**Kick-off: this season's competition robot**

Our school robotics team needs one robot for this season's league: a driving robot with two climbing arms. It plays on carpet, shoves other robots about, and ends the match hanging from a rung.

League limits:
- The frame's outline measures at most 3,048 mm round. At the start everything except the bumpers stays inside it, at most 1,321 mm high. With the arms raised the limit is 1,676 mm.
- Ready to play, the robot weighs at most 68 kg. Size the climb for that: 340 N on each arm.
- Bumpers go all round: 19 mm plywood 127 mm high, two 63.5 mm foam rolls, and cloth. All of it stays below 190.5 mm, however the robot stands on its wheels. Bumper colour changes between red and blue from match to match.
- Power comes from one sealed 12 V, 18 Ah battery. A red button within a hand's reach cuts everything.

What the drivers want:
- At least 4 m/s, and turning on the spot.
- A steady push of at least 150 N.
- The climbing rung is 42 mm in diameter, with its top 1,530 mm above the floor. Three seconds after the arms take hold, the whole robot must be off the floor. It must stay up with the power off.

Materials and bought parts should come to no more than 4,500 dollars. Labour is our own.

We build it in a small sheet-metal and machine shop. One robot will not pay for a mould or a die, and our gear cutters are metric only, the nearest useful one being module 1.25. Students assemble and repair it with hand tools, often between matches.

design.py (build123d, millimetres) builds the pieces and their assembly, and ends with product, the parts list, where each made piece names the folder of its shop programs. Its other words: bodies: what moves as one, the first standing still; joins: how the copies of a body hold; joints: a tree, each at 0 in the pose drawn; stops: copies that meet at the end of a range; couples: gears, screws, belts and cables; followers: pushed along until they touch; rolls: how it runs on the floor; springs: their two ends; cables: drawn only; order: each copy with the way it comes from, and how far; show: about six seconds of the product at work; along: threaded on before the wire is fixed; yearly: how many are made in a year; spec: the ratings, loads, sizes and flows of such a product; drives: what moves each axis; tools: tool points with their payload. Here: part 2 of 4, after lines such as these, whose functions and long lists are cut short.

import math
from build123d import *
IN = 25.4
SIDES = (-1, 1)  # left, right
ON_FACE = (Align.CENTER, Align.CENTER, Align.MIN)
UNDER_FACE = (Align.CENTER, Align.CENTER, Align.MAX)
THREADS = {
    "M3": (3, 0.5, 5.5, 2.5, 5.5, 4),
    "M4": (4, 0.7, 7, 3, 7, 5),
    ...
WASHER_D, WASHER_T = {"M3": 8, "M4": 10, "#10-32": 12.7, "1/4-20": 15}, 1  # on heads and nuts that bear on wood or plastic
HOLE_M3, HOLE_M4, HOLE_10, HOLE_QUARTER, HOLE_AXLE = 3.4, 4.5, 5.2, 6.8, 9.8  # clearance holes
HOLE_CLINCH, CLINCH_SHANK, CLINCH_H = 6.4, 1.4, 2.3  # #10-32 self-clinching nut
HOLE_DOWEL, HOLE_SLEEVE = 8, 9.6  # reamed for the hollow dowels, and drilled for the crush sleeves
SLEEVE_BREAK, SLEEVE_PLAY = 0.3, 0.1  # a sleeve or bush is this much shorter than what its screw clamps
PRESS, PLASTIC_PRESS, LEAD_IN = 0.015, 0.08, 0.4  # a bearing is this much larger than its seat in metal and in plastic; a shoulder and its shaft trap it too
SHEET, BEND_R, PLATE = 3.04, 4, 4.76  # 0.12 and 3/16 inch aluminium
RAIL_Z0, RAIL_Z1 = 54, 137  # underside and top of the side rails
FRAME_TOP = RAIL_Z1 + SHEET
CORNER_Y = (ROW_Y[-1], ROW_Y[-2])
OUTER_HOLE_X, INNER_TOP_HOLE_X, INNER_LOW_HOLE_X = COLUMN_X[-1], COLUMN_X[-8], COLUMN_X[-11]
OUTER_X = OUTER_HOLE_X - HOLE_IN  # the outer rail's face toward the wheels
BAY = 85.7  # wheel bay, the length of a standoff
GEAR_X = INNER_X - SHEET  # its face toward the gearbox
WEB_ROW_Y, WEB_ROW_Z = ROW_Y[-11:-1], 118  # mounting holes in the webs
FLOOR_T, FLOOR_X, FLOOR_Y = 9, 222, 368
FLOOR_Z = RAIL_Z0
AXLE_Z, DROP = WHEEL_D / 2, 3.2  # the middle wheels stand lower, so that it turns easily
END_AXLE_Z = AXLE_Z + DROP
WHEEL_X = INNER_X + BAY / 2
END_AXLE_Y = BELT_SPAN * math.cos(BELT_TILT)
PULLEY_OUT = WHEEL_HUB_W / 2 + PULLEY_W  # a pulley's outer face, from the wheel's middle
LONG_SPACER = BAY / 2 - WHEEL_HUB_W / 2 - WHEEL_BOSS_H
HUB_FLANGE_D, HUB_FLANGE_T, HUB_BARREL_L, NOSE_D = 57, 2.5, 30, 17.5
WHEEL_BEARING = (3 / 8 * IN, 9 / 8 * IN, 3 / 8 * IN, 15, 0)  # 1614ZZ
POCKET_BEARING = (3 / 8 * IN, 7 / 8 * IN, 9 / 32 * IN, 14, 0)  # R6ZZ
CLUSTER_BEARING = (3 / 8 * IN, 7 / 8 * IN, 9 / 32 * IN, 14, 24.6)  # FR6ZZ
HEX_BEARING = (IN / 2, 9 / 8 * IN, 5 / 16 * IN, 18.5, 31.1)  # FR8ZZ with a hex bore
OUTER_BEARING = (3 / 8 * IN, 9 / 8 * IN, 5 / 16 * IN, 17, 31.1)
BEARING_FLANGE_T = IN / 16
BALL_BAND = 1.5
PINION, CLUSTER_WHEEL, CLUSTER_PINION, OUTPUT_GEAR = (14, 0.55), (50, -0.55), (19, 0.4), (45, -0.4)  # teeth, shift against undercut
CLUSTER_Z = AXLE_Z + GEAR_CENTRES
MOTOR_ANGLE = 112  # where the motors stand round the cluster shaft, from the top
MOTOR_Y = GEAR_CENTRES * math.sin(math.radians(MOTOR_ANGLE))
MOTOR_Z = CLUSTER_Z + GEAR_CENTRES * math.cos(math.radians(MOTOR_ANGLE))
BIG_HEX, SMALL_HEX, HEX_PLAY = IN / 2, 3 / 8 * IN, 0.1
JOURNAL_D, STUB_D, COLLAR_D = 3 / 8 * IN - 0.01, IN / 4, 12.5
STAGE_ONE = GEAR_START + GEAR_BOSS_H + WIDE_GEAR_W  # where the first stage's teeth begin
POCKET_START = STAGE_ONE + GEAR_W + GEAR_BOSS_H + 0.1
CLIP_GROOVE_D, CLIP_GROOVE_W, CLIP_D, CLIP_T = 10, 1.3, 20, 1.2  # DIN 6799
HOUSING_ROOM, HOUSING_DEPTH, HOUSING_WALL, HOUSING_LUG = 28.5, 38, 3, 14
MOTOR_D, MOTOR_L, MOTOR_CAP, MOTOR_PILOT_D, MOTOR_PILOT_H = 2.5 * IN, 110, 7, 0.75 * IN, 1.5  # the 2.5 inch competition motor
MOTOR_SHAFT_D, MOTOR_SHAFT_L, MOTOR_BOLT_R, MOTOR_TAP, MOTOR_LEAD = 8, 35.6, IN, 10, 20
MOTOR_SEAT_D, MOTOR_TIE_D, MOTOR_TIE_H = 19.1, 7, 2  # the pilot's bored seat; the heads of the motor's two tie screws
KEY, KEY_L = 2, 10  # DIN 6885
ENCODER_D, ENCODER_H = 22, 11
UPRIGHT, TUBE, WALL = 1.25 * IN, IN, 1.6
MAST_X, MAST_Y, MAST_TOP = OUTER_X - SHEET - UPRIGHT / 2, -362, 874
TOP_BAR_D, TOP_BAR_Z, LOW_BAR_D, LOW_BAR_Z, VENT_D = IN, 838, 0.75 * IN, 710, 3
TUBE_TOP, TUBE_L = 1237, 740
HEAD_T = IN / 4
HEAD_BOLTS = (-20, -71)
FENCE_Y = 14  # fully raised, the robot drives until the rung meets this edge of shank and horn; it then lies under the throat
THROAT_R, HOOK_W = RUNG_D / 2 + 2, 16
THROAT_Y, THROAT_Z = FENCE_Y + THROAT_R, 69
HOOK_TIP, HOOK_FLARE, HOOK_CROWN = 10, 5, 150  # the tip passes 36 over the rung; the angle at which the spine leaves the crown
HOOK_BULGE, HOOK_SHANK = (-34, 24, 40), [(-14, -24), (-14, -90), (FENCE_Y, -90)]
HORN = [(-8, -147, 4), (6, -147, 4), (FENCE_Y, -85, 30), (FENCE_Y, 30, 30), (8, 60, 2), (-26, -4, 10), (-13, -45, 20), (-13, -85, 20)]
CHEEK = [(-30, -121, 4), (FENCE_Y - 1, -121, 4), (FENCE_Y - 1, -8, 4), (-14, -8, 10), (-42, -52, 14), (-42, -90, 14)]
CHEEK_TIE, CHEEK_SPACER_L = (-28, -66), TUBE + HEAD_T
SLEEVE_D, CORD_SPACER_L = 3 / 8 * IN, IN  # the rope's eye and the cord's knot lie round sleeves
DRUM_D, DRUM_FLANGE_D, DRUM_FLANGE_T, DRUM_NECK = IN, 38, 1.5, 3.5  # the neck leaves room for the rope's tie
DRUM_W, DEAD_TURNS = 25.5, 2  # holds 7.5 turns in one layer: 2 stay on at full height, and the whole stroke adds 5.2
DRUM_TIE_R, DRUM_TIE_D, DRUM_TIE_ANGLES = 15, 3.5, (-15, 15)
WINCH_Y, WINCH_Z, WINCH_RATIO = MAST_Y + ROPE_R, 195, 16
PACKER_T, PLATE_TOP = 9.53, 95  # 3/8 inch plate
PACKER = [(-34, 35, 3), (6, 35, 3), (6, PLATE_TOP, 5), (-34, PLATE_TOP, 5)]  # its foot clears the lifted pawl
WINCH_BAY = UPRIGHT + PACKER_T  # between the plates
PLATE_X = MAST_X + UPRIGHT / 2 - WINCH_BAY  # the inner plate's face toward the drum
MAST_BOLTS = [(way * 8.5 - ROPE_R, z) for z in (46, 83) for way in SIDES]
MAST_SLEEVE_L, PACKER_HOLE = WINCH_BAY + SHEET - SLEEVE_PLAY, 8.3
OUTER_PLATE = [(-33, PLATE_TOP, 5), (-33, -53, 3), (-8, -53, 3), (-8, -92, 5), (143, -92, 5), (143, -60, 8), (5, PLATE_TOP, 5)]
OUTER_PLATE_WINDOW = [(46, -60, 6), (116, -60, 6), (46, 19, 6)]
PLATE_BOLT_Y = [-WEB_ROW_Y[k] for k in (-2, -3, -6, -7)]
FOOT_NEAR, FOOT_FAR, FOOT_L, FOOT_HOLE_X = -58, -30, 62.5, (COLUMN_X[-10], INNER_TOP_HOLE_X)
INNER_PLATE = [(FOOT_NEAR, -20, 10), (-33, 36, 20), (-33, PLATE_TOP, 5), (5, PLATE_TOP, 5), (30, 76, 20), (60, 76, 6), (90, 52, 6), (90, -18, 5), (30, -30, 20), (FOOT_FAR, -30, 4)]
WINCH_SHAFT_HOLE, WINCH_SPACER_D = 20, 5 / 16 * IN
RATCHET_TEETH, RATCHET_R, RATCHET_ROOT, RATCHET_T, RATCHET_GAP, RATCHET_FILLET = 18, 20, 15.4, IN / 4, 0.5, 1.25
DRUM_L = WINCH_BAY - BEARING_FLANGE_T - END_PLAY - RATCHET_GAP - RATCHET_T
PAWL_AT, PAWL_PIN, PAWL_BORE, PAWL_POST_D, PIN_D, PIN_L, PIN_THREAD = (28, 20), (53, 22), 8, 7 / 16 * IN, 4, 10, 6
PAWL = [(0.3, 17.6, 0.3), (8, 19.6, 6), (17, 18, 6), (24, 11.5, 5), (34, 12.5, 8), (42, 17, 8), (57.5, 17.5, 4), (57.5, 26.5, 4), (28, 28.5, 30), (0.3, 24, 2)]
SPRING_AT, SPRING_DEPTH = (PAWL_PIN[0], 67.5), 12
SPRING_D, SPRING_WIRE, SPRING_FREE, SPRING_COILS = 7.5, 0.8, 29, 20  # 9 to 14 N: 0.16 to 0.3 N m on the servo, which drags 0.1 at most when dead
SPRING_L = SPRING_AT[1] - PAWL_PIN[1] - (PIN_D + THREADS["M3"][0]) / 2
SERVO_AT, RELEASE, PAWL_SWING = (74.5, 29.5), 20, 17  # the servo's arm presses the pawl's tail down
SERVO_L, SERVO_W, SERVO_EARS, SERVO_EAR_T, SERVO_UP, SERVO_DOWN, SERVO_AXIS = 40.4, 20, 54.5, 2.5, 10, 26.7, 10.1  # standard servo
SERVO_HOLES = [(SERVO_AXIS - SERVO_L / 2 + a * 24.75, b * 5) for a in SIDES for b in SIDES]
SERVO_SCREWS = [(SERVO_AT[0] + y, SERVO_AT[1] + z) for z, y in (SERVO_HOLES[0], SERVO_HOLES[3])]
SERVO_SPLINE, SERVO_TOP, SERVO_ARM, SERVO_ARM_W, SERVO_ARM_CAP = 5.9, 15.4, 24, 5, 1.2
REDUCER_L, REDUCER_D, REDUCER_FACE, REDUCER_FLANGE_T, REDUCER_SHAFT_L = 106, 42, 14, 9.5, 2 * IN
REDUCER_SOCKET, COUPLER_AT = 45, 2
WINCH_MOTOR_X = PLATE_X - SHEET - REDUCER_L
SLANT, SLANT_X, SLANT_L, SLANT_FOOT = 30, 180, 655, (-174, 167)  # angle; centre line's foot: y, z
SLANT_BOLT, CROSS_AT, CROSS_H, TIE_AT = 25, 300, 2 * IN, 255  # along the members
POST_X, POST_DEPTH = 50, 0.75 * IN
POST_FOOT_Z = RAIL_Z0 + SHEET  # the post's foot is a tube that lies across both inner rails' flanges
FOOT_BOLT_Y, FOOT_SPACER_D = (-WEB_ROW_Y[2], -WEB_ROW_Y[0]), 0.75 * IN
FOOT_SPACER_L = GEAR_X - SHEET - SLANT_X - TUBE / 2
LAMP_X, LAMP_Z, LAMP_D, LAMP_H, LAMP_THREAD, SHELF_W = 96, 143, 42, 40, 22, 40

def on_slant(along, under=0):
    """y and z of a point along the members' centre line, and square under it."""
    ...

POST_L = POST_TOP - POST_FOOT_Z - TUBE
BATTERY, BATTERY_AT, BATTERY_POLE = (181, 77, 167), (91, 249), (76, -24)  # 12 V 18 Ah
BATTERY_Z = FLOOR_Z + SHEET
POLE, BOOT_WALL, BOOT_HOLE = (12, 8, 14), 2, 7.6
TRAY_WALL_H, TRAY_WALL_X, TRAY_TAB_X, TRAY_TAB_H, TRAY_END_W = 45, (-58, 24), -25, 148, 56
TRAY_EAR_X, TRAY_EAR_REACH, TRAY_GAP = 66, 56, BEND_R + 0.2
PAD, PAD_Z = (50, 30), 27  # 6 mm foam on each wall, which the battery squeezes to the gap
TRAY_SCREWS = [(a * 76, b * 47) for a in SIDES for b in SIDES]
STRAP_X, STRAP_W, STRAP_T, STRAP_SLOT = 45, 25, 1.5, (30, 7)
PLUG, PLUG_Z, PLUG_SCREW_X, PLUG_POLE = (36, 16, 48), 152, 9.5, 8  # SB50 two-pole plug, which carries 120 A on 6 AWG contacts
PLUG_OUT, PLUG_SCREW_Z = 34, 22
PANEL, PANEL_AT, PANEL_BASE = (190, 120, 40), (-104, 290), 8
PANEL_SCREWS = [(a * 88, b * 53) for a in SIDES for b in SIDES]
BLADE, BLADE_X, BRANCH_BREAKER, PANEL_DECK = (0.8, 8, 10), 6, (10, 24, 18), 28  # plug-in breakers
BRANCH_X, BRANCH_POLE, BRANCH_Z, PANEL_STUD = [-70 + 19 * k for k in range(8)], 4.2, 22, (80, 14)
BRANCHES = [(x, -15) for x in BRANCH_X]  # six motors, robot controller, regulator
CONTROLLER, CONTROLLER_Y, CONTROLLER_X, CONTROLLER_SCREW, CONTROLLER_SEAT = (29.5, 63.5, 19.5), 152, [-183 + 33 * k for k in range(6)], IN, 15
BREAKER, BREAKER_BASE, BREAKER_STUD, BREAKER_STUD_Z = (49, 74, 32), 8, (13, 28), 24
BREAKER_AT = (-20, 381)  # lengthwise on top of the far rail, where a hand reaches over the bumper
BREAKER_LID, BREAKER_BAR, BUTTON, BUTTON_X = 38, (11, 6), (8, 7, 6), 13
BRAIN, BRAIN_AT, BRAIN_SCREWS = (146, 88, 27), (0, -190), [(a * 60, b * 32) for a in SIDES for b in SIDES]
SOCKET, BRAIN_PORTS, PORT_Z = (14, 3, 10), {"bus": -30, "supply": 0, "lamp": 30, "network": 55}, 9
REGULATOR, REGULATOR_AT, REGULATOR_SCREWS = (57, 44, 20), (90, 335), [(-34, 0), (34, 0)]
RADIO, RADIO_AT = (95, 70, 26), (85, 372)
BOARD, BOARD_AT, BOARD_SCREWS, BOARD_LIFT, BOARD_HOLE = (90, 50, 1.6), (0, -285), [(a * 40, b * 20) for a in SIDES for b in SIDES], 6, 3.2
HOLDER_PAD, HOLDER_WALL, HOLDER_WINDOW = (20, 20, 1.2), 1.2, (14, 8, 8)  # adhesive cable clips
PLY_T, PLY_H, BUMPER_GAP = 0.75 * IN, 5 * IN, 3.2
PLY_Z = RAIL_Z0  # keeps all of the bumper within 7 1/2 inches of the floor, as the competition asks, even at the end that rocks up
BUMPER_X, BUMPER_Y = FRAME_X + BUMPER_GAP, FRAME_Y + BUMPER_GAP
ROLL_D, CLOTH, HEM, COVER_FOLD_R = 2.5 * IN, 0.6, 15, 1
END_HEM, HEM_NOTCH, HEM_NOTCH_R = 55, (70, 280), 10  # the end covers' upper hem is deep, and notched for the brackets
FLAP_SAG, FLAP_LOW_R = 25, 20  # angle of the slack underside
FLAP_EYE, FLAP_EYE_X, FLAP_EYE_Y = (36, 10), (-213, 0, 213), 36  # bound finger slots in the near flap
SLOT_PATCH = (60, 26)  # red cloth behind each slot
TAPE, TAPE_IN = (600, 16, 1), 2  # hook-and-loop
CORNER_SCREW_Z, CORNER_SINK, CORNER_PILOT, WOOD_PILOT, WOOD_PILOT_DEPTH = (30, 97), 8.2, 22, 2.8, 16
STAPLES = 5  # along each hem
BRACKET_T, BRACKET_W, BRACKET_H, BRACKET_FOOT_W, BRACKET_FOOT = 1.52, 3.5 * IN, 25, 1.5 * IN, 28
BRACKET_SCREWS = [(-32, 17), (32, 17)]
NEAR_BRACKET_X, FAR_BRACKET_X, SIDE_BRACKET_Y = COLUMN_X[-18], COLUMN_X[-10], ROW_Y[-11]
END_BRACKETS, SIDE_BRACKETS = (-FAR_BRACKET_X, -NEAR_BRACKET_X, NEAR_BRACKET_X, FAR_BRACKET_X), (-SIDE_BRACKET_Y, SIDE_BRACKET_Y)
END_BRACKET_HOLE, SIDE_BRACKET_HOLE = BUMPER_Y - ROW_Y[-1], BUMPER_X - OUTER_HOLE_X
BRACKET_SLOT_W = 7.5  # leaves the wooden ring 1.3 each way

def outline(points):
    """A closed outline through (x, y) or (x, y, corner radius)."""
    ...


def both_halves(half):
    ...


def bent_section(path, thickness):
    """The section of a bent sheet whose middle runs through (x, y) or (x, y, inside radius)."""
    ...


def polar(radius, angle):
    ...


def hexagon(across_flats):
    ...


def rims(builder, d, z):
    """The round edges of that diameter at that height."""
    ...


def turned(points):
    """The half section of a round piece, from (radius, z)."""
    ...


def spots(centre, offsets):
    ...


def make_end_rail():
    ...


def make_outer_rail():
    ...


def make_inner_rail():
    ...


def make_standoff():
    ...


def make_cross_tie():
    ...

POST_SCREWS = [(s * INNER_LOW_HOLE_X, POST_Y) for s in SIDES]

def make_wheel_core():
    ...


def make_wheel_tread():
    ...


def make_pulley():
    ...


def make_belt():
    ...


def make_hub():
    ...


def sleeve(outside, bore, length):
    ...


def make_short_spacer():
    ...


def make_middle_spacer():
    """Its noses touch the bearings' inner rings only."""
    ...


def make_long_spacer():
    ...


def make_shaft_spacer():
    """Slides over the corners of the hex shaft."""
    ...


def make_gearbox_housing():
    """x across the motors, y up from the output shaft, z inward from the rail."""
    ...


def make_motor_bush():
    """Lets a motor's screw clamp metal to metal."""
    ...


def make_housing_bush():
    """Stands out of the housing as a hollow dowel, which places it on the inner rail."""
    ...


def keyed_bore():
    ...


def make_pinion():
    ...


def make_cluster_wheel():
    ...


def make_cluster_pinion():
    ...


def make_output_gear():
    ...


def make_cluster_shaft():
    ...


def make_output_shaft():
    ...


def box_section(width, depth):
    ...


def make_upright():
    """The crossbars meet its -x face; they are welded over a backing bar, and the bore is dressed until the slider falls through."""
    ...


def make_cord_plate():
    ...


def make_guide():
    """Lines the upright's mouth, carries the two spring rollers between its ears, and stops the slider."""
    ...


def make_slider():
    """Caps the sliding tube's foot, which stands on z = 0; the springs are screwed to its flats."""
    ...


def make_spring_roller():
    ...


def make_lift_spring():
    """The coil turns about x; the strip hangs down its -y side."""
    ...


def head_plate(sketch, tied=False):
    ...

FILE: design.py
def make_hook():
    throat, outer, front = (THROAT_Y, THROAT_Z), THROAT_R + HOOK_W, THROAT_Y + THROAT_R
    crown, tip = spots(throat, [polar(outer, math.radians(HOOK_CROWN))])[0], THROAT_Z - HOOK_TIP
    with BuildSketch() as sketch:
        with BuildLine():
            CenterArc(throat, outer, 0, HOOK_CROWN)
            Polyline(crown, HOOK_BULGE[:2], *HOOK_SHANK, (FENCE_Y, THROAT_Z))
            CenterArc(throat, THROAT_R, 0, 180)
            Polyline((front, THROAT_Z), (front + HOOK_FLARE, tip), (front + HOOK_W, tip), (front + HOOK_W, THROAT_Z))
        make_face()
        for y, z, radius in (HOOK_BULGE, *[(y, z, 6) for y, z in HOOK_SHANK], (front + HOOK_FLARE, tip, 3), (front + HOOK_W, tip, 3)):
            fillet(sketch.vertices().sort_by_distance((y, z, 0))[0], radius)
    return head_plate(sketch.sketch)


def make_horn():
    return head_plate(outline(HORN))


def make_cheek():
    return head_plate(outline(CHEEK), tied=True)


# ---------------------------------------------------------------- winches

WINCH_BOLTS = [(way * MOTOR_BOLT_R, 0) for way in SIDES]  # 2 inch bolt circle


def make_outer_winch_plate():
    with BuildPart() as plate:
        extrude(outline(OUTER_PLATE), amount=SHEET)
        extrude(outline(OUTER_PLATE_WINDOW), amount=SHEET, mode=Mode.SUBTRACT)
        Hole((HEX_BEARING[1] - PRESS) / 2)
        with Locations(*MAST_BOLTS):
            Hole(HOLE_DOWEL / 2)
        with Locations(*WINCH_BOLTS, PAWL_AT, *[(y - WINCH_Y, WEB_ROW_Z - WINCH_Z) for y in PLATE_BOLT_Y]):
            Hole(HOLE_10 / 2)
    return plate.part


def make_winch_packer():
    """Between upright and inner plate: it sets the ratchet beside the mast, and leaves the mast's width to the drum."""
    with BuildPart() as packer:
        extrude(outline(PACKER), amount=PACKER_T)
        with Locations(*MAST_BOLTS):
            Hole(PACKER_HOLE / 2)
    return packer.part


def inner_winch_plate(side):
    """x = 0 is the face toward the drum, and the foot points inward, to -x on the right side."""
    sole = FRAME_TOP - WINCH_Z
    knee = sole + SHEET + BEND_R
    face = Plane.YZ.offset(-SHEET)
    with BuildPart() as plate:
        extrude(face * outline([(FOOT_NEAR, knee + 1), *INNER_PLATE, (FOOT_FAR, knee + 1)]), amount=SHEET)
        path = [(-FOOT_L, sole + SHEET / 2), (-SHEET / 2, sole + SHEET / 2, BEND_R), (-SHEET / 2, knee + 1)]
        extrude(Plane.XZ.offset(-FOOT_FAR) * bent_section(path, SHEET), amount=FOOT_FAR - FOOT_NEAR)
        with BuildSketch(face):
            Circle(WINCH_SHAFT_HOLE / 2)
            with Locations(*MAST_BOLTS, *WINCH_BOLTS, PAWL_AT):
                Circle(HOLE_10 / 2)
            with Locations((SERVO_AT[0], SERVO_AT[1] + SERVO_AXIS - SERVO_L / 2)):
                RectangleRounded(SERVO_W + 0.5, SERVO_L + 0.5, 1)
            with Locations(SPRING_AT, *SERVO_SCREWS):
                Circle(THREADS["M3"][0] / 2)  # tapped
        extrude(amount=SHEET, mode=Mode.SUBTRACT)
        with Locations(*[(x - PLATE_X, -CORNER_Y[0] - WINCH_Y, sole + SHEET) for x in FOOT_HOLE_X]):
            Hole(HOLE_10 / 2, SHEET)
        if side < 0:
            mirror(about=Plane.YZ, mode=Mode.REPLACE)
    return plate.part


def make_left_winch_plate():
    return inner_winch_plate(-1)


def make_right_winch_plate():
    return inner_winch_plate(1)


BARREL_START = DRUM_NECK + DRUM_FLANGE_T
BARREL_END = BARREL_START + DRUM_W


def make_drum():
    """z = 0 lies against the ratchet; the rope winds outward between two smooth flanges."""
    with BuildPart() as drum:
        Cylinder(NOSE_D / 2, DRUM_L, align=ON_FACE)
        with Locations((0, 0, DRUM_NECK), (0, 0, BARREL_END)):
            Cylinder(DRUM_FLANGE_D / 2, DRUM_FLANGE_T, align=ON_FACE)
        with Locations((0, 0, BARREL_START)):
            Cylinder(DRUM_D / 2, DRUM_W, align=ON_FACE)
        extrude(hexagon(BIG_HEX + HEX_PLAY), amount=DRUM_L, mode=Mode.SUBTRACT)
        with Locations(*[(*polar(DRUM_TIE_R, math.radians(angle)), BARREL_START) for angle in DRUM_TIE_ANGLES]):
            Hole(DRUM_TIE_D / 2, DRUM_FLANGE_T)  # the rope goes out through one and back through the other
    return drum.part


def make_ratchet():
    corners = []
    for k in range(RATCHET_TEETH):
        angle = math.pi / 2 + 2 * math.pi * k / RATCHET_TEETH
        corners += [(*polar(RATCHET_ROOT, angle), RATCHET_FILLET), (*polar(RATCHET_R, angle), 0.2)]
    with BuildPart() as ratchet:
        extrude(outline(corners), amount=RATCHET_T)
        extrude(Rot(0, 0, 90) * hexagon(BIG_HEX + HEX_PLAY), amount=RATCHET_T, mode=Mode.SUBTRACT)
    return ratchet.part


def make_pawl():
    with BuildPart() as pawl:
        extrude(outline(PAWL), amount=RATCHET_T)
        with Locations(PAWL_AT):
            Hole(PAWL_BORE / 2)
        with Locations(PAWL_PIN):
            Hole(THREADS["M3"][0] / 2)  # tapped
    return pawl.part


POST_JOURNAL_D, POST_JOURNAL_L = PAWL_BORE - 0.12, RATCHET_T + 2 * RATCHET_GAP - 0.3


def make_pawl_post():
    with BuildPart() as post:
        Cylinder(POST_JOURNAL_D / 2, POST_JOURNAL_L, align=ON_FACE)
        with Locations((0, 0, POST_JOURNAL_L)):
            Cylinder(PAWL_POST_D / 2, WINCH_BAY - POST_JOURNAL_L, align=ON_FACE)
        ends = post.edges().group_by(Axis.Z)
        chamfer(ends[0] + ends[-1], SLEEVE_BREAK)
        Hole(HOLE_10 / 2)
    return post.part


def make_winch_spacer():
    return sleeve(WINCH_SPACER_D, HOLE_10, WINCH_BAY)


def make_pawl_spring():
    with BuildPart() as spring:
        Cylinder(SPRING_D / 2, SPRING_L, align=ON_FACE)
        Hole(SPRING_D / 2 - SPRING_WIRE)
    return spring.part


# ---------------------------------------------------------------- slanted frame


def make_slanted_member():
    with BuildPart() as member:
        extrude(box_section(TUBE, TUBE), amount=SLANT_L)
        with Locations(Plane.YZ):
            with Locations((0, SLANT_BOLT)):
                Hole(HOLE_SLEEVE / 2)
    return member.part


def make_crosspiece():
    with BuildPart() as piece:
        extrude(box_section(CROSS_H, TUBE), amount=SLANT_X - TUBE / 2, both=True)
        with Locations(Plane.YZ.offset(CROSS_H / 2)):
            Hole(VENT_D / 2, 2 * WALL)  # vents the welds
    return piece.part


def make_post():
    with BuildPart() as post:
        extrude(box_section(TUBE, POST_DEPTH), amount=POST_L + TUBE)
        split(bisect_by=Plane(Location((0, 0, POST_L), (SLANT, 0, 0))), keep=Keep.BOTTOM)
    return post.part


def make_post_foot():
    """Along x; it takes the post's load to the rails, past the floor panel."""
    with BuildPart() as foot:
        extrude(Plane.YZ * box_section(TUBE, TUBE), amount=FLOOR_X, both=True)
        with Locations(*[(x, 0) for x, _ in POST_SCREWS]):
            Hole(HOLE_SLEEVE / 2)
        with Locations((POST_X, 0, TUBE / 2)):
            Hole(VENT_D / 2, 2 * WALL)  # vents the post
    return foot.part


def make_lamp_shelf():
    edge, reach = POST_X + TUBE / 2 - LAMP_X, SHELF_W / 2
    half = [(edge, POST_DEPTH / 2), (-reach, reach, 6), (reach, reach, 10)]
    with BuildPart() as shelf:
        extrude(outline(half + [(x, -y, *r) for x, y, *r in half[::-1]]), amount=PLATE)
        Hole((LAMP_THREAD + 0.5) / 2)  # 22 mm panel cut-out
    return shelf.part


def make_foot_plate():
    """y and z from the member's bolt."""
    y0, z0 = on_slant(SLANT_BOLT)
    bolts = [(y - y0, WEB_ROW_Z - z0) for y in FOOT_BOLT_Y]
    (near, low), (far, _), edge = *bolts, 11
    with BuildPart() as plate:
        extrude(outline([(near - edge, low - edge, 5), (far + edge, low - edge, 5), (far + edge, edge + 3, 10), (-edge - 3, edge + 3, 10), (near - edge, low + edge, 8)]), amount=SHEET)
        Hole(HOLE_QUARTER / 2)
        with Locations(*bolts):
            Hole(HOLE_10 / 2)
    return plate.part


def make_foot_spacer():
    return sleeve(FOOT_SPACER_D, HOLE_QUARTER, FOOT_SPACER_L)


# ---------------------------------------------------------------- battery tray and sensor board


def make_battery_tray():
    x, y = BATTERY[0] / 2, BATTERY[1] / 2
    low, wall = SHEET / 2, TRAY_GAP + SHEET / 2
    quarter = [(x - 2, TRAY_END_W / 2), (x - 2, TRAY_EAR_REACH, 4), (TRAY_EAR_X, TRAY_EAR_REACH, 4), (TRAY_EAR_X, y - 2, 2)]
    with BuildPart() as tray:
        extrude(outline(both_halves(quarter[::-1] + [(a, -b, *r) for a, b, *r in quarter])), amount=SHEET)
        ends = [(-x - wall, TRAY_WALL_H), (-x - wall, low, BEND_R), (x + wall, low, BEND_R), (x + wall, TRAY_WALL_H)]
        extrude(Plane.XZ * bent_section(ends, SHEET), amount=TRAY_END_W / 2, both=True)
        sides = [(-y - wall, TRAY_WALL_H), (-y - wall, low, BEND_R), (y + wall, low, BEND_R), (y + wall, TRAY_WALL_H)]
        extrude(Plane.YZ.offset(TRAY_WALL_X[0]) * bent_section(sides, SHEET), amount=TRAY_WALL_X[1] - TRAY_WALL_X[0])
        face = Plane.XZ.offset(y + TRAY_GAP)
        tab = [(TRAY_TAB_X, TRAY_WALL_H), (TRAY_WALL_X[1], TRAY_WALL_H), (TRAY_WALL_X[1], TRAY_TAB_H, 5), (TRAY_TAB_X, TRAY_TAB_H, 5)]
        extrude(face * outline(tab), amount=SHEET)  # carries the plug
        with Locations(face.offset(SHEET)):
            with Locations(*[(way * PLUG_SCREW_X, PLUG_Z + PLUG_SCREW_Z - FLOOR_Z) for way in SIDES]):
                Hole(THREADS["M3"][0] / 2, SHEET)  # tapped
        with Locations(*[(a, b, SHEET) for a, b in TRAY_SCREWS]):
            Hole(HOLE_10 / 2, SHEET)
        with Locations(*[(a * x / 2, 0, SHEET) for a in (-1, 0, 1)]):
            Hole(IN * 0.6, SHEET)  # saves weight
    return tray.part


def make_sensor_board():
    with BuildPart() as board:
        Box(*BOARD, align=ON_FACE)
        with Locations(*BOARD_SCREWS):
            Hole(BOARD_HOLE / 2)
    return board.part


# ---------------------------------------------------------------- bumpers; x along each, y outward from the board's inner face


def bumper_board(half, brackets, level):
    with BuildPart() as board:
        Box(2 * half, PLY_T, PLY_H, align=(Align.CENTER, Align.MIN, Align.MIN))
        with Locations(Plane.XZ):
            with Locations(*[(at + x, level + z - PLY_Z) for at in brackets for x, z in BRACKET_SCREWS]):
                Hole(WOOD_PILOT / 2, WOOD_PILOT_DEPTH)
        if level == FRAME_TOP:  # the end boards lap over the side boards
            with Locations(Plane((0, PLY_T, 0), x_dir=(1, 0, 0), z_dir=(0, 1, 0))):
                with Locations(*[(way * (half - PLY_T / 2), -z) for way in SIDES for z in CORNER_SCREW_Z]):
                    CounterSinkHole(HOLE_M4 / 2, CORNER_SINK / 2, counter_sink_angle=90)
        else:
            with Locations(*[Plane((way * half, PLY_T / 2, z), z_dir=(way, 0, 0)) for way in SIDES for z in CORNER_SCREW_Z]):
                Hole(WOOD_PILOT / 2, CORNER_PILOT)
    return board.part


def make_end_board():
    return bumper_board(BUMPER_X + PLY_T, END_BRACKETS, FRAME_TOP)


def make_side_board():
    return bumper_board(BUMPER_Y, SIDE_BRACKETS, RAIL_Z1)


def mitres(half):
    return [Plane((way * half, 0, 0), z_dir=(way, -1, 0)) for way in SIDES]


def foam_roll(half):
    """half: to the mitre, along its axis."""
    with BuildPart() as roll:
        with BuildSketch(Plane.YZ):
            Circle(ROLL_D / 2)
        extrude(amount=half + ROLL_D, both=True)
        for mitre in mitres(half):
            split(bisect_by=mitre, keep=Keep.BOTTOM)
    return roll.part


def make_end_roll():
    return foam_roll(BUMPER_X + PLY_T + ROLL_D / 2)


def make_side_roll():
    return foam_roll(BUMPER_Y + PLY_T + ROLL_D / 2)


# Each bumper is covered in blue. The four red flaps are sewn into a ring that is drawn over them and held by
# hook-and-loop above and below; it is pulled off to play for the other alliance.
COVER_OUT = COVER_FOLD_R + CLOTH  # the cover's face, above and below the board
FLAP_OUT = COVER_OUT + 2 * TAPE[2] + CLOTH / 2


def cover_path(hem):
    """The middle of the cloth, from the upper hem round board and rolls to the lower one."""
    inner, outer, out = -CLOTH / 2, PLY_T + ROLL_D + CLOTH / 2, COVER_OUT - CLOTH / 2
    return [(inner, PLY_H - hem), (inner, PLY_H + out, COVER_FOLD_R), (outer, PLY_H + out, ROLL_D / 2), (outer, -out, ROLL_D / 2), (inner, -out, COVER_FOLD_R), (inner, HEM)]


def flap_path():
    """The middle of the cloth, from the upper tape to the lower one; it hangs slack under the lower roll."""
    outer, crease = PLY_T + ROLL_D + 1.5 * CLOTH, TAPE[1] + 2 * TAPE_IN
    low = -FLAP_OUT - (outer - crease) * math.tan(math.radians(FLAP_SAG))
    return [(0, PLY_H + FLAP_OUT), (outer, PLY_H + FLAP_OUT, ROLL_D / 2 + CLOTH), (outer, low, FLAP_LOW_R), (crease, -FLAP_OUT, 2 * COVER_FOLD_R), (0, -FLAP_OUT)]


def bumper_cloth(half, path):
    with BuildPart() as cloth:
        extrude(Plane.YZ * bent_section(path, CLOTH), amount=half + 2 * ROLL_D, both=True)
        for mitre in mitres(half):
            split(bisect_by=mitre, keep=Keep.BOTTOM)
    return cloth.part


def hem_notches(edge):
    """They open at that height, where the deep hem ends."""
    (start, end), floor = HEM_NOTCH, edge + END_HEM - HEM
    return [outline([(way * start, edge - 1), (way * end, edge - 1), (way * end, floor, HEM_NOTCH_R), (way * start, floor, HEM_NOTCH_R)]) for way in SIDES]


def flap_eyes():
    with BuildSketch() as eyes:
        with Locations(*[(x, FLAP_EYE_Y) for x in FLAP_EYE_X]):
            SlotOverall(*FLAP_EYE)
    return eyes.sketch


def make_end_cover():
    with BuildPart() as cover:
        add(bumper_cloth(BUMPER_X, cover_path(END_HEM)))
        for notch in hem_notches(PLY_H - END_HEM):
            extrude(Plane.XZ * notch, amount=BUMPER_GAP, mode=Mode.SUBTRACT)
    return cover.part


def make_side_cover():
    return bumper_cloth(BUMPER_Y, cover_path(HEM))


def make_flap():
    """On the far bumper."""
    return bumper_cloth(BUMPER_X, flap_path())


def make_near_flap():
    with BuildPart() as flap:
        add(bumper_cloth(BUMPER_X, flap_path()))
        extrude(Plane.XY.offset(PLY_H + FLAP_OUT) * flap_eyes(), amount=CLOTH, both=True, mode=Mode.SUBTRACT)
    return flap.part


def make_slot_patch():
    """Sewn slack under a finger slot, so that fingers still hook under the slot's edge."""
    with BuildPart() as patch:
        Box(*SLOT_PATCH, CLOTH, align=UNDER_FACE)
    return patch.part


def make_side_flap():
    return bumper_cloth(BUMPER_Y, flap_path())


def make_bumper_bracket():
    """The foot lies on the frame at z = 0; one end of its slot serves on an end rail, the other on a side rail."""
    low, knee = BRACKET_T / 2, 8
    with BuildPart() as bracket:
        extrude(Plane.YZ * bent_section([(-BRACKET_FOOT, low), (-low, low, BRACKET_T), (-low, knee)], BRACKET_T), amount=BRACKET_FOOT_W / 2, both=True)
        extrude(Plane.XZ * outline(both_halves([(BRACKET_W / 2, knee, 3), (BRACKET_W / 2, BRACKET_H, 5)])), amount=BRACKET_T)
        with BuildSketch():
            with Locations((0, -(END_BRACKET_HOLE + SIDE_BRACKET_HOLE) / 2)):
                SlotCenterToCenter(END_BRACKET_HOLE - SIDE_BRACKET_HOLE, BRACKET_SLOT_W, rotation=90)
        extrude(amount=BRACKET_T, mode=Mode.SUBTRACT)
        with Locations(Plane.XZ):
            with Locations(*BRACKET_SCREWS):
                Hole(HOLE_M4 / 2)
    return bracket.part


# ---------------------------------------------------------------- bought parts


def make_socket_screw(size, length, flanged=False):
    d, _, head, key, *_ = THREADS[size]
    with BuildPart() as screw:
        Cylinder(head / 2, d, align=ON_FACE)
        Cylinder(d / 2, length, align=UNDER_FACE)
        ends = screw.edges().group_by(Axis.Z)
        chamfer(ends[0] + ends[-1], 0.1 * d)
        if flanged:
            Cylinder(WASHER_D[size] / 2, WASHER_T, align=ON_FACE)
        extrude(Plane.XY.offset(d) * hexagon(key), amount=-0.55 * d, mode=Mode.SUBTRACT)
    return screw.part


def make_hex_bolt(size, length):
    d, _, _, _, flats, _ = THREADS[size]
    with BuildPart() as bolt:
        extrude(hexagon(flats), amount=0.625 * d)
        Cylinder(d / 2, length, align=UNDER_FACE)
        chamfer(bolt.edges().group_by(Axis.Z)[0], 0.1 * d)
    return bolt.part


def make_lock_nut(size, flanged=False):
    d, _, _, _, flats, height = THREADS[size]
    with BuildPart() as nut:
        extrude(hexagon(flats), amount=0.65 * height)
        Cylinder(0.47 * flats, height, align=ON_FACE)
        chamfer(nut.edges().group_by(Axis.Z)[-1], 0.1 * height)
        if flanged:
            Cylinder(WASHER_D[size] / 2, WASHER_T, align=ON_FACE)
        Hole(d / 2)
    return nut.part


def make_clinch_nut():
    with BuildPart() as nut:
        Cylinder(4.35, CLINCH_H, align=ON_FACE)
        Cylinder((HOLE_CLINCH + PRESS) / 2, CLINCH_SHANK, align=UNDER_FACE)
        Hole(THREADS["#10-32"][0] / 2)
    return nut.part


def make_tapping_screw(d, length):
    with BuildPart() as screw:
        revolve(turned([(0, -length), (0.1 * d, -length), (d / 2, 0.8 * d - length), (d / 2, 0), (0.95 * d, 0), (0.95 * d, 0.48 * d), (0.64 * d, 0.83 * d), (0, 0.83 * d)]), Axis.Z)
        with Locations(Location((0, 0, 0.83 * d)), Location((0, 0, 0.83 * d), 90)):
            Box(d, 0.2 * d, 0.9 * d, mode=Mode.SUBTRACT)
    return screw.part


def make_wood_screw(d, length):
    with BuildPart() as screw:
        revolve(turned([(0, -length), (0.04 * d, -length), (d / 2, 1.2 * d - length), (d / 2, -d / 2), (d, 0), (0, 0)]), Axis.Z)
        with Locations(Location(), Location((0, 0, 0), 90)):
            Box(d, 0.2 * d, 0.7 * d, mode=Mode.SUBTRACT)
    return screw.part


def make_ring(outside, bore, height):
    with BuildPart() as ring:
        Cylinder(outside / 2, height, align=ON_FACE)
        Hole(bore / 2)
    return ring.part


def make_rod(d, length):
    with BuildPart() as rod:
        Cylinder(d / 2, length, align=ON_FACE)
        chamfer(rod.edges().filter_by(GeomType.CIRCLE), 0.2)
    return rod.part


def make_shoulder_screw():
    head, height, key = 7, 3, 2
    with BuildPart() as screw:
        Cylinder(THREADS["M3"][0] / 2, PIN_THREAD, align=UNDER_FACE)
        Cylinder(PIN_D / 2, PIN_L, align=ON_FACE)
        with Locations((0, 0, PIN_L)):
            Cylinder(head / 2, height, align=ON_FACE)
        ends = screw.edges().group_by(Axis.Z)
        chamfer(ends[0] + ends[-1], 0.3)
        extrude(Plane.XY.offset(PIN_L + height) * hexagon(key), amount=-key, mode=Mode.SUBTRACT)
    return screw.part


def make_block(length, width, height):
    with BuildPart() as block:
        Box(length, width, height, align=ON_FACE)
    return block.part


def make_inner_ring(bearing):
    bore, _, width, ring, _ = bearing
    with BuildPart() as part:
        Cylinder(ring / 2, width, align=ON_FACE)
        with Locations((0, 0, width / 2)):
            Cylinder(ring / 2 + BALL_BAND, width / 2)
        if bearing == HEX_BEARING:
            extrude(hexagon(bore + 0.05), amount=width, mode=Mode.SUBTRACT)
        else:
            Hole(bore / 2)
    return part.part


def make_outer_ring(bearing):
    """With its shields; a flange begins at z = 0."""
    _, outside, width, ring, flange = bearing
    with BuildPart() as part:
        Cylinder(outside / 2, width, align=ON_FACE)
        if flange:
            Cylinder(flange / 2, BEARING_FLANGE_T, align=ON_FACE)
        with Locations((0, 0, 0), (0, 0, width)):
            Cylinder(outside / 2 - 1.8, 0.8, mode=Mode.SUBTRACT)
        with Locations((0, 0, width / 2)):
            Cylinder(ring / 2 + BALL_BAND + 0.1, width / 2 + 0.1, mode=Mode.SUBTRACT)
        Hole(ring / 2 + 0.1)
    return part.part


def make_e_clip():
    with BuildPart() as clip:
        with BuildSketch():
            Circle(CLIP_D / 2)
            Circle(CLIP_GROOVE_D / 2, mode=Mode.SUBTRACT)
            Polygon((0, -4.2), (CLIP_D / 2, -4.6), (CLIP_D / 2, 4.6), (0, 4.2), align=None, mode=Mode.SUBTRACT)
        extrude(amount=CLIP_T)
    return clip.part


def make_staple():
    crown, leg, wire, width = 10.6, 10, 0.7, 1.25  # type 140
    with BuildPart() as staple:
        half = [(crown / 2, wire), (crown / 2, wire - leg), (crown / 2 - wire, 2 * wire - leg), (crown / 2 - wire, 0)]
        extrude(Plane.XZ * outline(both_halves(half)), amount=width / 2, both=True)
    return staple.part


def make_motor_can():
    with BuildPart() as can:
        with Locations((0, 0, -MOTOR_CAP)):
            Cylinder(MOTOR_D / 2, MOTOR_L - 2 * MOTOR_CAP, align=UNDER_FACE)
        Hole(MOTOR_SHAFT_D / 2 + 0.05)
        with Locations((MOTOR_BOLT_R, 0), (-MOTOR_BOLT_R, 0)):
            Hole(THREADS["#10-32"][0] / 2 + 0.2, MOTOR_TAP)
    return can.part


def make_motor_caps():
    with BuildPart() as caps:
        with Locations((0, 0, 0), (0, 0, MOTOR_CAP - MOTOR_L)):
            Cylinder(MOTOR_D / 2, MOTOR_CAP, align=UNDER_FACE)
        Cylinder(MOTOR_PILOT_D / 2, MOTOR_PILOT_H, align=ON_FACE)
        with Locations((0, 0, -MOTOR_L)):
            Cylinder(MOTOR_PILOT_D / 2 + 2, 2, align=UNDER_FACE)
            with Locations((0, MOTOR_BOLT_R), (0, -MOTOR_BOLT_R)):
                Cylinder(MOTOR_TIE_D / 2, MOTOR_TIE_H, align=UNDER_FACE)
                with Locations((0, 0, -MOTOR_TIE_H)):
                    Box(MOTOR_TIE_D, 1, MOTOR_TIE_H, mode=Mode.SUBTRACT)
        with Locations((0, 0, MOTOR_PILOT_H)):
            Hole(MOTOR_SHAFT_D / 2 + 0.05, MOTOR_L)
        with Locations((MOTOR_BOLT_R, 0), (-MOTOR_BOLT_R, 0)):
            Hole(THREADS["#10-32"][0] / 2, MOTOR_CAP)
    return caps.part


def make_motor_rotor():
    with BuildPart() as rotor:
        with Locations((0, 0, MOTOR_SHAFT_L)):
            Cylinder(MOTOR_SHAFT_D / 2, MOTOR_SHAFT_L + MOTOR_L - 2, align=UNDER_FACE)
        chamfer(rotor.edges().group_by(Axis.Z)[-1], 0.4)
        with Locations((MOTOR_SHAFT_D / 2, 0, HOUSING_DEPTH - STAGE_ONE - 0.5)):
            Box(KEY + 0.2, KEY, KEY_L + 0.2, align=UNDER_FACE, mode=Mode.SUBTRACT)
    return rotor.part


def make_encoder_case():
    with BuildPart() as case:
        Cylinder(ENCODER_D / 2, ENCODER_H, align=ON_FACE)
        with Locations((-ENCODER_D / 2, 0, ENCODER_H)):
            Box(6, 8, 5, align=UNDER_FACE)  # four-pin socket
        Cylinder(ENCODER_D / 2 - 3.5, ENCODER_H - 1.5, align=ON_FACE, mode=Mode.SUBTRACT)
    return case.part


def make_reducer_case():
    """Output face at z = 0, its two tapped holes on y; the motor's flange has its holes on x."""
    with BuildPart() as case:
        Cylinder(REDUCER_D / 2, REDUCER_L, align=UNDER_FACE)
        with BuildSketch():
            SlotOverall(MOTOR_D, 16, rotation=90)
        extrude(amount=-REDUCER_FACE)
        with Locations((0, 0, -REDUCER_L)):
            Cylinder(MOTOR_D / 2, REDUCER_FLANGE_T, align=ON_FACE)
            Cylinder(MOTOR_PILOT_D / 2 + 0.05, MOTOR_PILOT_H + 1, align=ON_FACE, mode=Mode.SUBTRACT)
            with Locations((MOTOR_BOLT_R, 0), (-MOTOR_BOLT_R, 0)):
                Hole(HOLE_10 / 2, REDUCER_FLANGE_T)
        with Locations((0, REDUCER_D / 2, -REDUCER_SOCKET)):
            Box(12, 6, 8)  # the encoder's socket
        Hole(NOSE_D / 2 + 0.05, REDUCER_L)
        with Locations((0, MOTOR_BOLT_R), (0, -MOTOR_BOLT_R)):
            Hole(THREADS["#10-32"][0] / 2, REDUCER_FACE)
    return case.part


def make_reducer_input():
    with BuildPart() as coupler:
        Cylinder(NOSE_D / 2, MOTOR_SHAFT_L - COUPLER_AT, align=ON_FACE)
        extrude(keyed_bore(), amount=MOTOR_SHAFT_L, mode=Mode.SUBTRACT)
    return coupler.part


def make_reducer_shaft():
    with BuildPart() as shaft:
        extrude(hexagon(BIG_HEX), amount=REDUCER_SHAFT_L)
        with Locations((0, 0, SHEET + RATCHET_GAP)):
            Cylinder(NOSE_D / 2, REDUCER_L - MOTOR_SHAFT_L + SHEET + RATCHET_GAP - 0.3, align=UNDER_FACE)
    return shaft.part


def make_servo_case():
    middle = SERVO_AXIS - SERVO_L / 2
    with BuildPart() as case:
        with BuildSketch(Plane.XY.offset(-SERVO_DOWN)):
            with Locations((middle, 0)):
                RectangleRounded(SERVO_L, SERVO_W, 1)
        extrude(amount=SERVO_DOWN + SERVO_UP)
        with BuildSketch():
            with Locations((middle, 0)):
                RectangleRounded(SERVO_EARS, SERVO_W, 1.6)
            with Locations(*SERVO_HOLES):
                Circle(HOLE_M3 / 2, mode=Mode.SUBTRACT)
        extrude(amount=SERVO_EAR_T)
        with Locations((0, 0, SERVO_UP)):
            Cylinder(6.5, 1.6, align=ON_FACE)
        with Locations((0, 0, SERVO_UP + 1.6)):
            Hole(SERVO_SPLINE / 2 + 0.1, 6)
    return case.part


def make_servo_spline():
    with BuildPart() as spline:
        with Locations((0, 0, SERVO_TOP)):
            Cylinder(SERVO_SPLINE / 2, SERVO_TOP - SERVO_UP + 4, align=UNDER_FACE)
            Hole(THREADS["M3"][0] / 2, 6)
    return spline.part


def make_servo_arm():
    """Points to +y."""
    with BuildPart() as arm:
        with BuildSketch(Plane.XY.offset(SERVO_TOP + SERVO_ARM_CAP)):
            Circle(SERVO_SPLINE / 2 + 1.2)
            with Locations((0, (SERVO_ARM - SERVO_ARM_W / 2) / 2)):
                SlotOverall(SERVO_ARM + SERVO_ARM_W / 2, SERVO_ARM_W, rotation=90)
        extrude(amount=-4)
        with Locations((0, 0, SERVO_TOP)):
            Cylinder(SERVO_SPLINE / 2, SERVO_TOP, align=UNDER_FACE, mode=Mode.SUBTRACT)
        Hole(HOLE_M3 / 2)
    return arm.part

def make_tube_plug():
    with BuildPart() as plug:
        Box(TUBE, TUBE, 5, align=UNDER_FACE)
        chamfer(plug.edges().group_by(Axis.Z)[0], 1.5)
        Box(TUBE - 2 * WALL + 0.04, TUBE - 2 * WALL + 0.04, 12, align=ON_FACE)
    return plug.part


def make_battery():
    with BuildPart() as battery:
        with BuildSketch():
            RectangleRounded(*BATTERY[:2], 4)
        extrude(amount=BATTERY[2])
        for way in SIDES:  # each pole stands in a recess
            with Locations((way * BATTERY_POLE[0], BATTERY_POLE[1], BATTERY[2] - POLE[2])):
                Box(30, 30, POLE[2], align=ON_FACE, mode=Mode.SUBTRACT)
                Box(*POLE, align=ON_FACE)
    return battery.part


def make_pole_boot():
    """Covers a pole and the lug of its lead."""
    with BuildPart() as boot:
        with BuildSketch():
            RectangleRounded(POLE[0] + 2 * BOOT_WALL, POLE[1] + 2 * BOOT_WALL, BOOT_WALL)
        extrude(amount=POLE[2] + BOOT_WALL)
        Box(POLE[0] - PLASTIC_PRESS, POLE[1] - PLASTIC_PRESS, POLE[2], align=ON_FACE, mode=Mode.SUBTRACT)
        Hole(BOOT_HOLE / 2)
    return boot.part


def make_strap():
    top, low, half = BATTERY_Z + BATTERY[2], FLOOR_Z - FLOOR_T, BATTERY[1] / 2
    with BuildPart() as strap:
        with BuildSketch(Plane.YZ):
            with Locations((0, (top + low) / 2)):
                RectangleRounded(2 * (half + STRAP_T), top - low + 2 * STRAP_T, STRAP_T)
                Rectangle(2 * half, top - low, mode=Mode.SUBTRACT)
        extrude(amount=STRAP_W / 2, both=True)
    return strap.part


def make_plug(length):
    with BuildPart() as plug:
        with BuildSketch():
            RectangleRounded(*PLUG[:2], 3)
        extrude(amount=length)
        with Locations((0, -PLUG[1] / 2, length / 2)):
            Box(3, 3, length, mode=Mode.SUBTRACT)
        if length > PLUG_OUT:
            with Locations(Plane.XZ):
                with Locations(*[(way * PLUG_SCREW_X, PLUG_SCREW_Z) for way in SIDES]):
                    Hole(HOLE_M3 / 2)
    return plug.part


def make_panel_case():
    length, width, height = PANEL
    with BuildPart() as case:
        with BuildSketch():
            RectangleRounded(length, width, 5)
            with Locations(*PANEL_SCREWS):
                Circle(HOLE_10 / 2, mode=Mode.SUBTRACT)
        extrude(amount=PANEL_BASE)
        Box(length, width / 2, PANEL_DECK, align=ON_FACE)
        with Locations(*[(x + pole * BRANCH_POLE, way * 3 * width / 8, 0) for x in BRANCH_X for way in SIDES for pole in SIDES]):
            Box(7, width / 4, BRANCH_Z + 8, align=ON_FACE)  # spring terminals
        with Locations(*[(x, y + way * BLADE_X, PANEL_DECK) for x, y in BRANCHES for way in SIDES]):
            Box(*BLADE, align=UNDER_FACE, mode=Mode.SUBTRACT)
        with Locations(*[(PANEL_STUD[0], way * PANEL_STUD[1], 0) for way in SIDES]):
            Cylinder(7, height, align=ON_FACE)  # main studs
    return case.part


def make_branch_breaker():
    with BuildPart() as breaker:
        Box(*BRANCH_BREAKER, align=ON_FACE)
        with Locations(*[(0, way * BLADE_X) for way in SIDES]):
            Box(BLADE[0] + PRESS, *BLADE[1:], align=UNDER_FACE)
    return breaker.part


def make_controller():
    with BuildPart() as controller:
        with BuildSketch():
            RectangleRounded(*CONTROLLER[:2], 4)
        extrude(amount=CONTROLLER[2])
        with Locations(*[(x, 0, CONTROLLER[2]) for x in (-9, -3, 3, 9)]):
            Box(2.5, CONTROLLER_SCREW + 10, 6, mode=Mode.SUBTRACT)  # between the fins
        with Locations(*[(0, way * CONTROLLER_SCREW, CONTROLLER[2]) for way in SIDES]):
            CounterBoreHole(HOLE_M4 / 2, 4, CONTROLLER[2] - CONTROLLER_SEAT)
    return controller.part


def make_main_breaker():
    (width, length, height), (bar_w, bar_h) = BREAKER, BREAKER_BAR
    lid = height - bar_h
    with BuildPart() as breaker:
        with BuildSketch():
            RectangleRounded(width, length, 5)
            with Locations(*[(way * BREAKER_STUD[0], -way * BREAKER_STUD[1]) for way in SIDES]):
                Circle(HOLE_QUARTER / 2, mode=Mode.SUBTRACT)
        extrude(amount=BREAKER_BASE)
        with BuildSketch():
            RectangleRounded(width, BREAKER_LID, 4)
        extrude(amount=lid)
        with BuildSketch():
            SlotOverall(width - 1, bar_w)
        extrude(amount=height)
        with Locations((-BUTTON_X, -bar_w / 2, lid)):
            Box(18, 8, bar_h / 2, align=ON_FACE)  # reset lever
        with Locations((0, 0, lid)):
            with GridLocations(width - 8, BREAKER_LID - 8, 2, 2):
                Cylinder(2.5, 1, align=ON_FACE)  # rivets
        Box(2.5, length - 4, 2 * BREAKER_BASE, align=ON_FACE)  # a rib between each stud and screw
        with Locations(*[(way * BREAKER_STUD[0], way * BREAKER_STUD[1]) for way in SIDES]):
            Cylinder(7, BREAKER_STUD_Z, align=ON_FACE)  # capped studs
        fillet(rims(breaker, 14, BREAKER_STUD_Z), 2)
    return breaker.part


def make_off_button():
    with BuildPart() as button:
        with BuildSketch():
            RectangleRounded(*BUTTON[:2], 2)
        extrude(amount=BUTTON[2])
        fillet(button.edges().group_by(Axis.Z)[-1], 1)
    return button.part


def make_brain():
    length, width, height = BRAIN
    with BuildPart() as brain:
        with BuildSketch():
            RectangleRounded(length, width, 6)
        extrude(amount=height - 10)
        with BuildSketch():
            RectangleRounded(length - 30, width - 28, 4)
        extrude(amount=height)
        with Locations(*[(0, way * (width / 2 - 7), height - 10) for way in SIDES]):
            Box(70, 8, 3, align=ON_FACE)  # rows of pulse and digital plugs
        with Locations((0, 0, height)):
            Box(52, 9, 12, mode=Mode.SUBTRACT)  # expansion socket
        with Locations(*[(x, (width + SOCKET[1]) / 2, PORT_Z) for x in BRAIN_PORTS.values()]):
            Box(*SOCKET)
        with Locations(*BRAIN_SCREWS):
            Cylinder(THREADS["M3"][0] / 2, 6, align=ON_FACE, mode=Mode.SUBTRACT)
    return brain.part


def make_regulator():
    with BuildPart() as regulator:
        with BuildSketch():
            RectangleRounded(*REGULATOR[:2], 3)
        extrude(amount=REGULATOR[2])
        with BuildSketch():
            SlotCenterToCenter(2 * REGULATOR_SCREWS[1][0], 10)
            with Locations(*REGULATOR_SCREWS):
                Circle(HOLE_M3 / 2, mode=Mode.SUBTRACT)
        extrude(amount=4)
    return regulator.part


def make_radio():
    with BuildPart() as radio:
        with BuildSketch():
            RectangleRounded(*RADIO[:2], 10)
        extrude(amount=RADIO[2])
        fillet(radio.edges().group_by(Axis.Z)[-1], 5)
        with Locations((RADIO[0] / 4, -(RADIO[1] + SOCKET[1]) / 2, PORT_Z), Location(((RADIO[0] + SOCKET[1]) / 2, 0, PORT_Z), 90)):
            Box(*SOCKET)  # supply and network
    return radio.part


def make_lamp():
    with BuildPart() as lamp:
        revolve(turned([(0, -22), (LAMP_THREAD / 2, -22), (LAMP_THREAD / 2, 0), (LAMP_D / 2, 0), (LAMP_D / 2 - 2, LAMP_H, 12), (0, LAMP_H)]), Axis.Z)
    return lamp.part


def make_lamp_nut():
    with BuildPart() as nut:
        extrude(hexagon(27), amount=6)
        Hole(LAMP_THREAD / 2)
    return nut.part


def make_cable_clip():
    """The leads run through it along y."""
    width, length, height = HOLDER_WINDOW
    with BuildPart() as clip:
        Box(*HOLDER_PAD, align=ON_FACE)
        with Locations((0, 0, HOLDER_PAD[2])):
            Box(width + 2 * HOLDER_WALL, length, height + HOLDER_WALL, align=ON_FACE)
            Box(*HOLDER_WINDOW, align=ON_FACE, mode=Mode.SUBTRACT)
            with Locations((width / 2, 0, 0)):
                Box(4 * HOLDER_WALL, length, 2 * HOLDER_WALL, align=ON_FACE, mode=Mode.SUBTRACT)  # they are pushed in here
    return clip.part


def make_cable_tie():
    with BuildPart() as tie:
        with BuildSketch():
            RectangleRounded(TUBE + 2.4, TUBE + 2.4, 1.2)
            with Locations((0, -TUBE / 2 - 3)):
                Rectangle(7, 6)
            Rectangle(TUBE, TUBE, mode=Mode.SUBTRACT)
        extrude(amount=2.4, both=True)
    return tie.part


# ---------------------------------------------------------------- places

UPWARD, DOWNWARD, FORWARD, BACK, RIGHT, LEFT = (0, 0, 1), (0, 0, -1), (0, 1, 0), (0, -1, 0), (1, 0, 0), (-1, 0, 0)
OUTWARD, INWARD = 1, -1
FLIP = Rot(180, 0, 0)
BUMPER_10, SHORT_10, MIDDLE_10, FLOOR_10, LONG_10, MAST_10 = (eighths * IN / 8 for eighths in (3, 5, 6, 7, 8, 18))  # lengths of the #10-32 screws
AXLE_L, CORD_BOLT_L, HEAD_BOLT_L, FOOT_BOLT_L, POST_BOLT_L, BRAIN_SCREW_L = 4.25 * IN, 3.75 * IN, 2.5 * IN, 3 * IN, 2 * IN, 14
HEAD_STACK = TUBE + 4 * HEAD_T
CORD_STACK = HEAD_STACK + THREADS["1/4-20"][5] + CORD_SPACER_L
FLOOR_UNDER = FLOOR_Z - FLOOR_T


def at(side, x, y, z, way=OUTWARD, spin=0):
    """A place on one side, x from the middle; the piece's z points outward or inward, its x up."""
    return Plane((side * x, y, z), x_dir=UPWARD, z_dir=(side * way, 0, 0)).location * Rot(0, 0, spin)


def flat(side, x, thickness, y, z):
    """A plate drawn in y and z, whose inner face is x from the middle."""
    return Plane.YZ.shift_origin((0, y, z)).offset(x if side > 0 else -x - thickness).location


def half_turn(side):
    return Rot(0, 0, 90 - 90 * side)


def on_mast(side, z):
    return Pos(side * MAST_X, MAST_Y, z) * half_turn(side)


def on_winch(side, depth, spot=(0, 0), way=OUTWARD, spin=0):
    return at(side, PLATE_X + depth, WINCH_Y + spot[0], WINCH_Z + spot[1], way, spin)


def on_member(side, along):
    return Location((side * SLANT_X, *on_slant(along)), (SLANT - 90, 0, 0))


def pinion_spin(way):
    """Turns a pinion so that its teeth fall into the cluster wheel's."""
    angle = way * MOTOR_ANGLE
    return angle + 180 + ((angle * CLUSTER_WHEEL[0] / 360) % 1 + 0.5) * 360 / PINION[0]


def head_face(side):
    """The hook head's outer face; the horn is on the right of both heads."""
    return MAST_X + TUBE / 2 + (3 if side > 0 else 2) * HEAD_T


MOTORS = [(s, way) for s in SIDES for way in SIDES]
END_WHEELS = [(s, end) for s in SIDES for end in SIDES]  # the near wheel's pulley faces inward, the far wheel's outward
WHEELS = [(s, end * END_AXLE_Y, AXLE_Z + abs(end) * DROP) for s in SIDES for end in (-1, 0, 1)]
PULLEYS = [(s, end * END_AXLE_Y, AXLE_Z + abs(end) * DROP, face) for s in SIDES for end, face in ((-1, -1), (0, -1), (0, 1), (1, 1))]
WHEEL_BEARINGS = [at(s, WHEEL_X + way * out, end * END_AXLE_Y, END_AXLE_Z, -way) for s, end in END_WHEELS for way, out in ((end, PULLEY_OUT), (-end, BAY / 2 - LONG_SPACER))]
POCKET_BEARINGS = [at(s, GEAR_X - POCKET_START, 0, z, INWARD) for s in SIDES for z in (AXLE_Z, CLUSTER_Z)]
CLUSTER_BEARINGS = [at(s, GEAR_X - BEARING_FLANGE_T, 0, CLUSTER_Z) for s in SIDES]
HEX_BEARINGS = [at(s, GEAR_X - BEARING_FLANGE_T, 0, AXLE_Z) for s in SIDES] + [on_winch(s, WINCH_BAY - BEARING_FLANGE_T) for s in SIDES]
OUTER_BEARINGS = [at(s, OUTER_X - BEARING_FLANGE_T, 0, AXLE_Z) for s in SIDES]
MOTOR_PLACES = [at(s, GEAR_X - HOUSING_DEPTH, s * way * MOTOR_Y, MOTOR_Z) for s, way in MOTORS] + [at(s, WINCH_MOTOR_X, WINCH_Y, WINCH_Z) for s in SIDES]
ROTOR_SPINS = [Rot(0, 0, -pinion_spin(way)) for s, way in MOTORS] + [Rot()] * 2
TOP_CORNERS = [(s * x, end * y) for s in SIDES for end in SIDES for x in (OUTER_HOLE_X, INNER_TOP_HOLE_X) for y in CORNER_Y if (end, x, y) != (-1, INNER_TOP_HOLE_X, CORNER_Y[0])]
LOW_CORNERS = [(s * x, end * CORNER_Y[0]) for s in SIDES for end in SIDES for x in (OUTER_HOLE_X, INNER_LOW_HOLE_X)]
SLEEVED_BOLTS = [*[(MAST_X, MAST_Y, TUBE_TOP + z) for z in HEAD_BOLTS], (SLANT_X, *on_slant(SLANT_BOLT))]
CRUSH_SLEEVES = [at(s, x - TUBE / 2, y, z) for x, y, z in SLEEVED_BOLTS for s in SIDES] + [Pos(x, y, POST_FOOT_Z) for x, y in POST_SCREWS]
CHEEK_TIE_AT = MAST_Y + CHEEK_TIE[0], TUBE_TOP + CHEEK_TIE[1]
BREAKER_PLACE = Location((*BREAKER_AT, FRAME_TOP), 90)
BUMPER_FACES = [Rot(0, 0, turn) * Pos(0, out, PLY_Z) for turn, out in ((180, BUMPER_Y), (0, BUMPER_Y), (90, BUMPER_X), (-90, BUMPER_X))]  # near, far, left, right
BRACKETS = [(face, way * x) for face, x in enumerate((NEAR_BRACKET_X, FAR_BRACKET_X, SIDE_BRACKET_Y, SIDE_BRACKET_Y)) for way in SIDES]
BRACKET_PLACES = [BUMPER_FACES[face] * Pos(x, 0, (FRAME_TOP if face < 2 else RAIL_Z1) - PLY_Z) for face, x in BRACKETS]
BRACKET_BOLTS = [place * Pos(0, -(END_BRACKET_HOLE if face < 2 else SIDE_BRACKET_HOLE), 0) for place, (face, x) in zip(BRACKET_PLACES, BRACKETS)]
PAD_PLACES = [
    *[Plane((way * BATTERY[0] / 2, 0, PAD_Z), x_dir=FORWARD, z_dir=(way, 0, 0)).location for way in SIDES],
    *[Plane((sum(TRAY_WALL_X) / 2, way * BATTERY[1] / 2, PAD_Z), x_dir=RIGHT, z_dir=(0, way, 0)).location for way in SIDES],
]
STAPLE_PLACES = [
    place * Location((k * 2 * (half - 40) / (STAPLES - 1) - half + 40, -CLOTH, z), (90, 0, 0))
    for place, half in zip(BUMPER_FACES, (BUMPER_X, BUMPER_X, BUMPER_Y, BUMPER_Y)) for z in (HEM / 2, PLY_H - HEM / 2) for k in range(STAPLES)
]
TAPE_PLACES = [
    place * Pos(0, TAPE_IN + TAPE[1] / 2) * edge
    for place in BUMPER_FACES for edge in (Pos(0, 0, PLY_H + COVER_OUT), Pos(0, 0, -COVER_OUT) * FLIP)
]

if __name__ == "__main__":
    end_rail, outer_rail, inner_rail, standoff, cross_tie = make_end_rail(), make_outer_rail(), make_inner_rail(), make_standoff(), make_cross_tie()
    core, tread, pulley, belt, hub = make_wheel_core(), make_wheel_tread(), make_pulley(), make_belt(), make_hub()
    short_spacer, middle_spacer, long_spacer, shaft_spacer = make_short_spacer(), make_middle_spacer(), make_long_spacer(), make_shaft_spacer()
    housing, cluster_shaft, output_shaft, motor_bush, housing_bush = make_gearbox_housing(), make_cluster_shaft(), make_output_shaft(), make_motor_bush(), make_housing_bush()
    pinion, cluster_wheel, cluster_pinion, output_gear = make_pinion(), make_cluster_wheel(), make_cluster_pinion(), make_output_gear()
    can, caps, rotor, key, push_clip, e_clip = make_motor_can(), make_motor_caps(), make_motor_rotor(), make_block(KEY, KEY, KEY_L), make_ring(14, MOTOR_SHAFT_D - 0.04, 0.5), make_e_clip()
    encoder, encoder_disc = make_encoder_case(), make_ring(ENCODER_D - 8, STUB_D - 0.02, 5)
    inner = {bearing: make_inner_ring(bearing) for bearing in (WHEEL_BEARING, POCKET_BEARING, CLUSTER_BEARING, HEX_BEARING, OUTER_BEARING)}
    outer = {bearing: make_outer_ring(bearing) for bearing in inner}
    upright, cord_plate, guide, slider, roller, lift_spring = make_upright(), make_cord_plate(), make_guide(), make_slider(), make_spring_roller(), make_lift_spring()
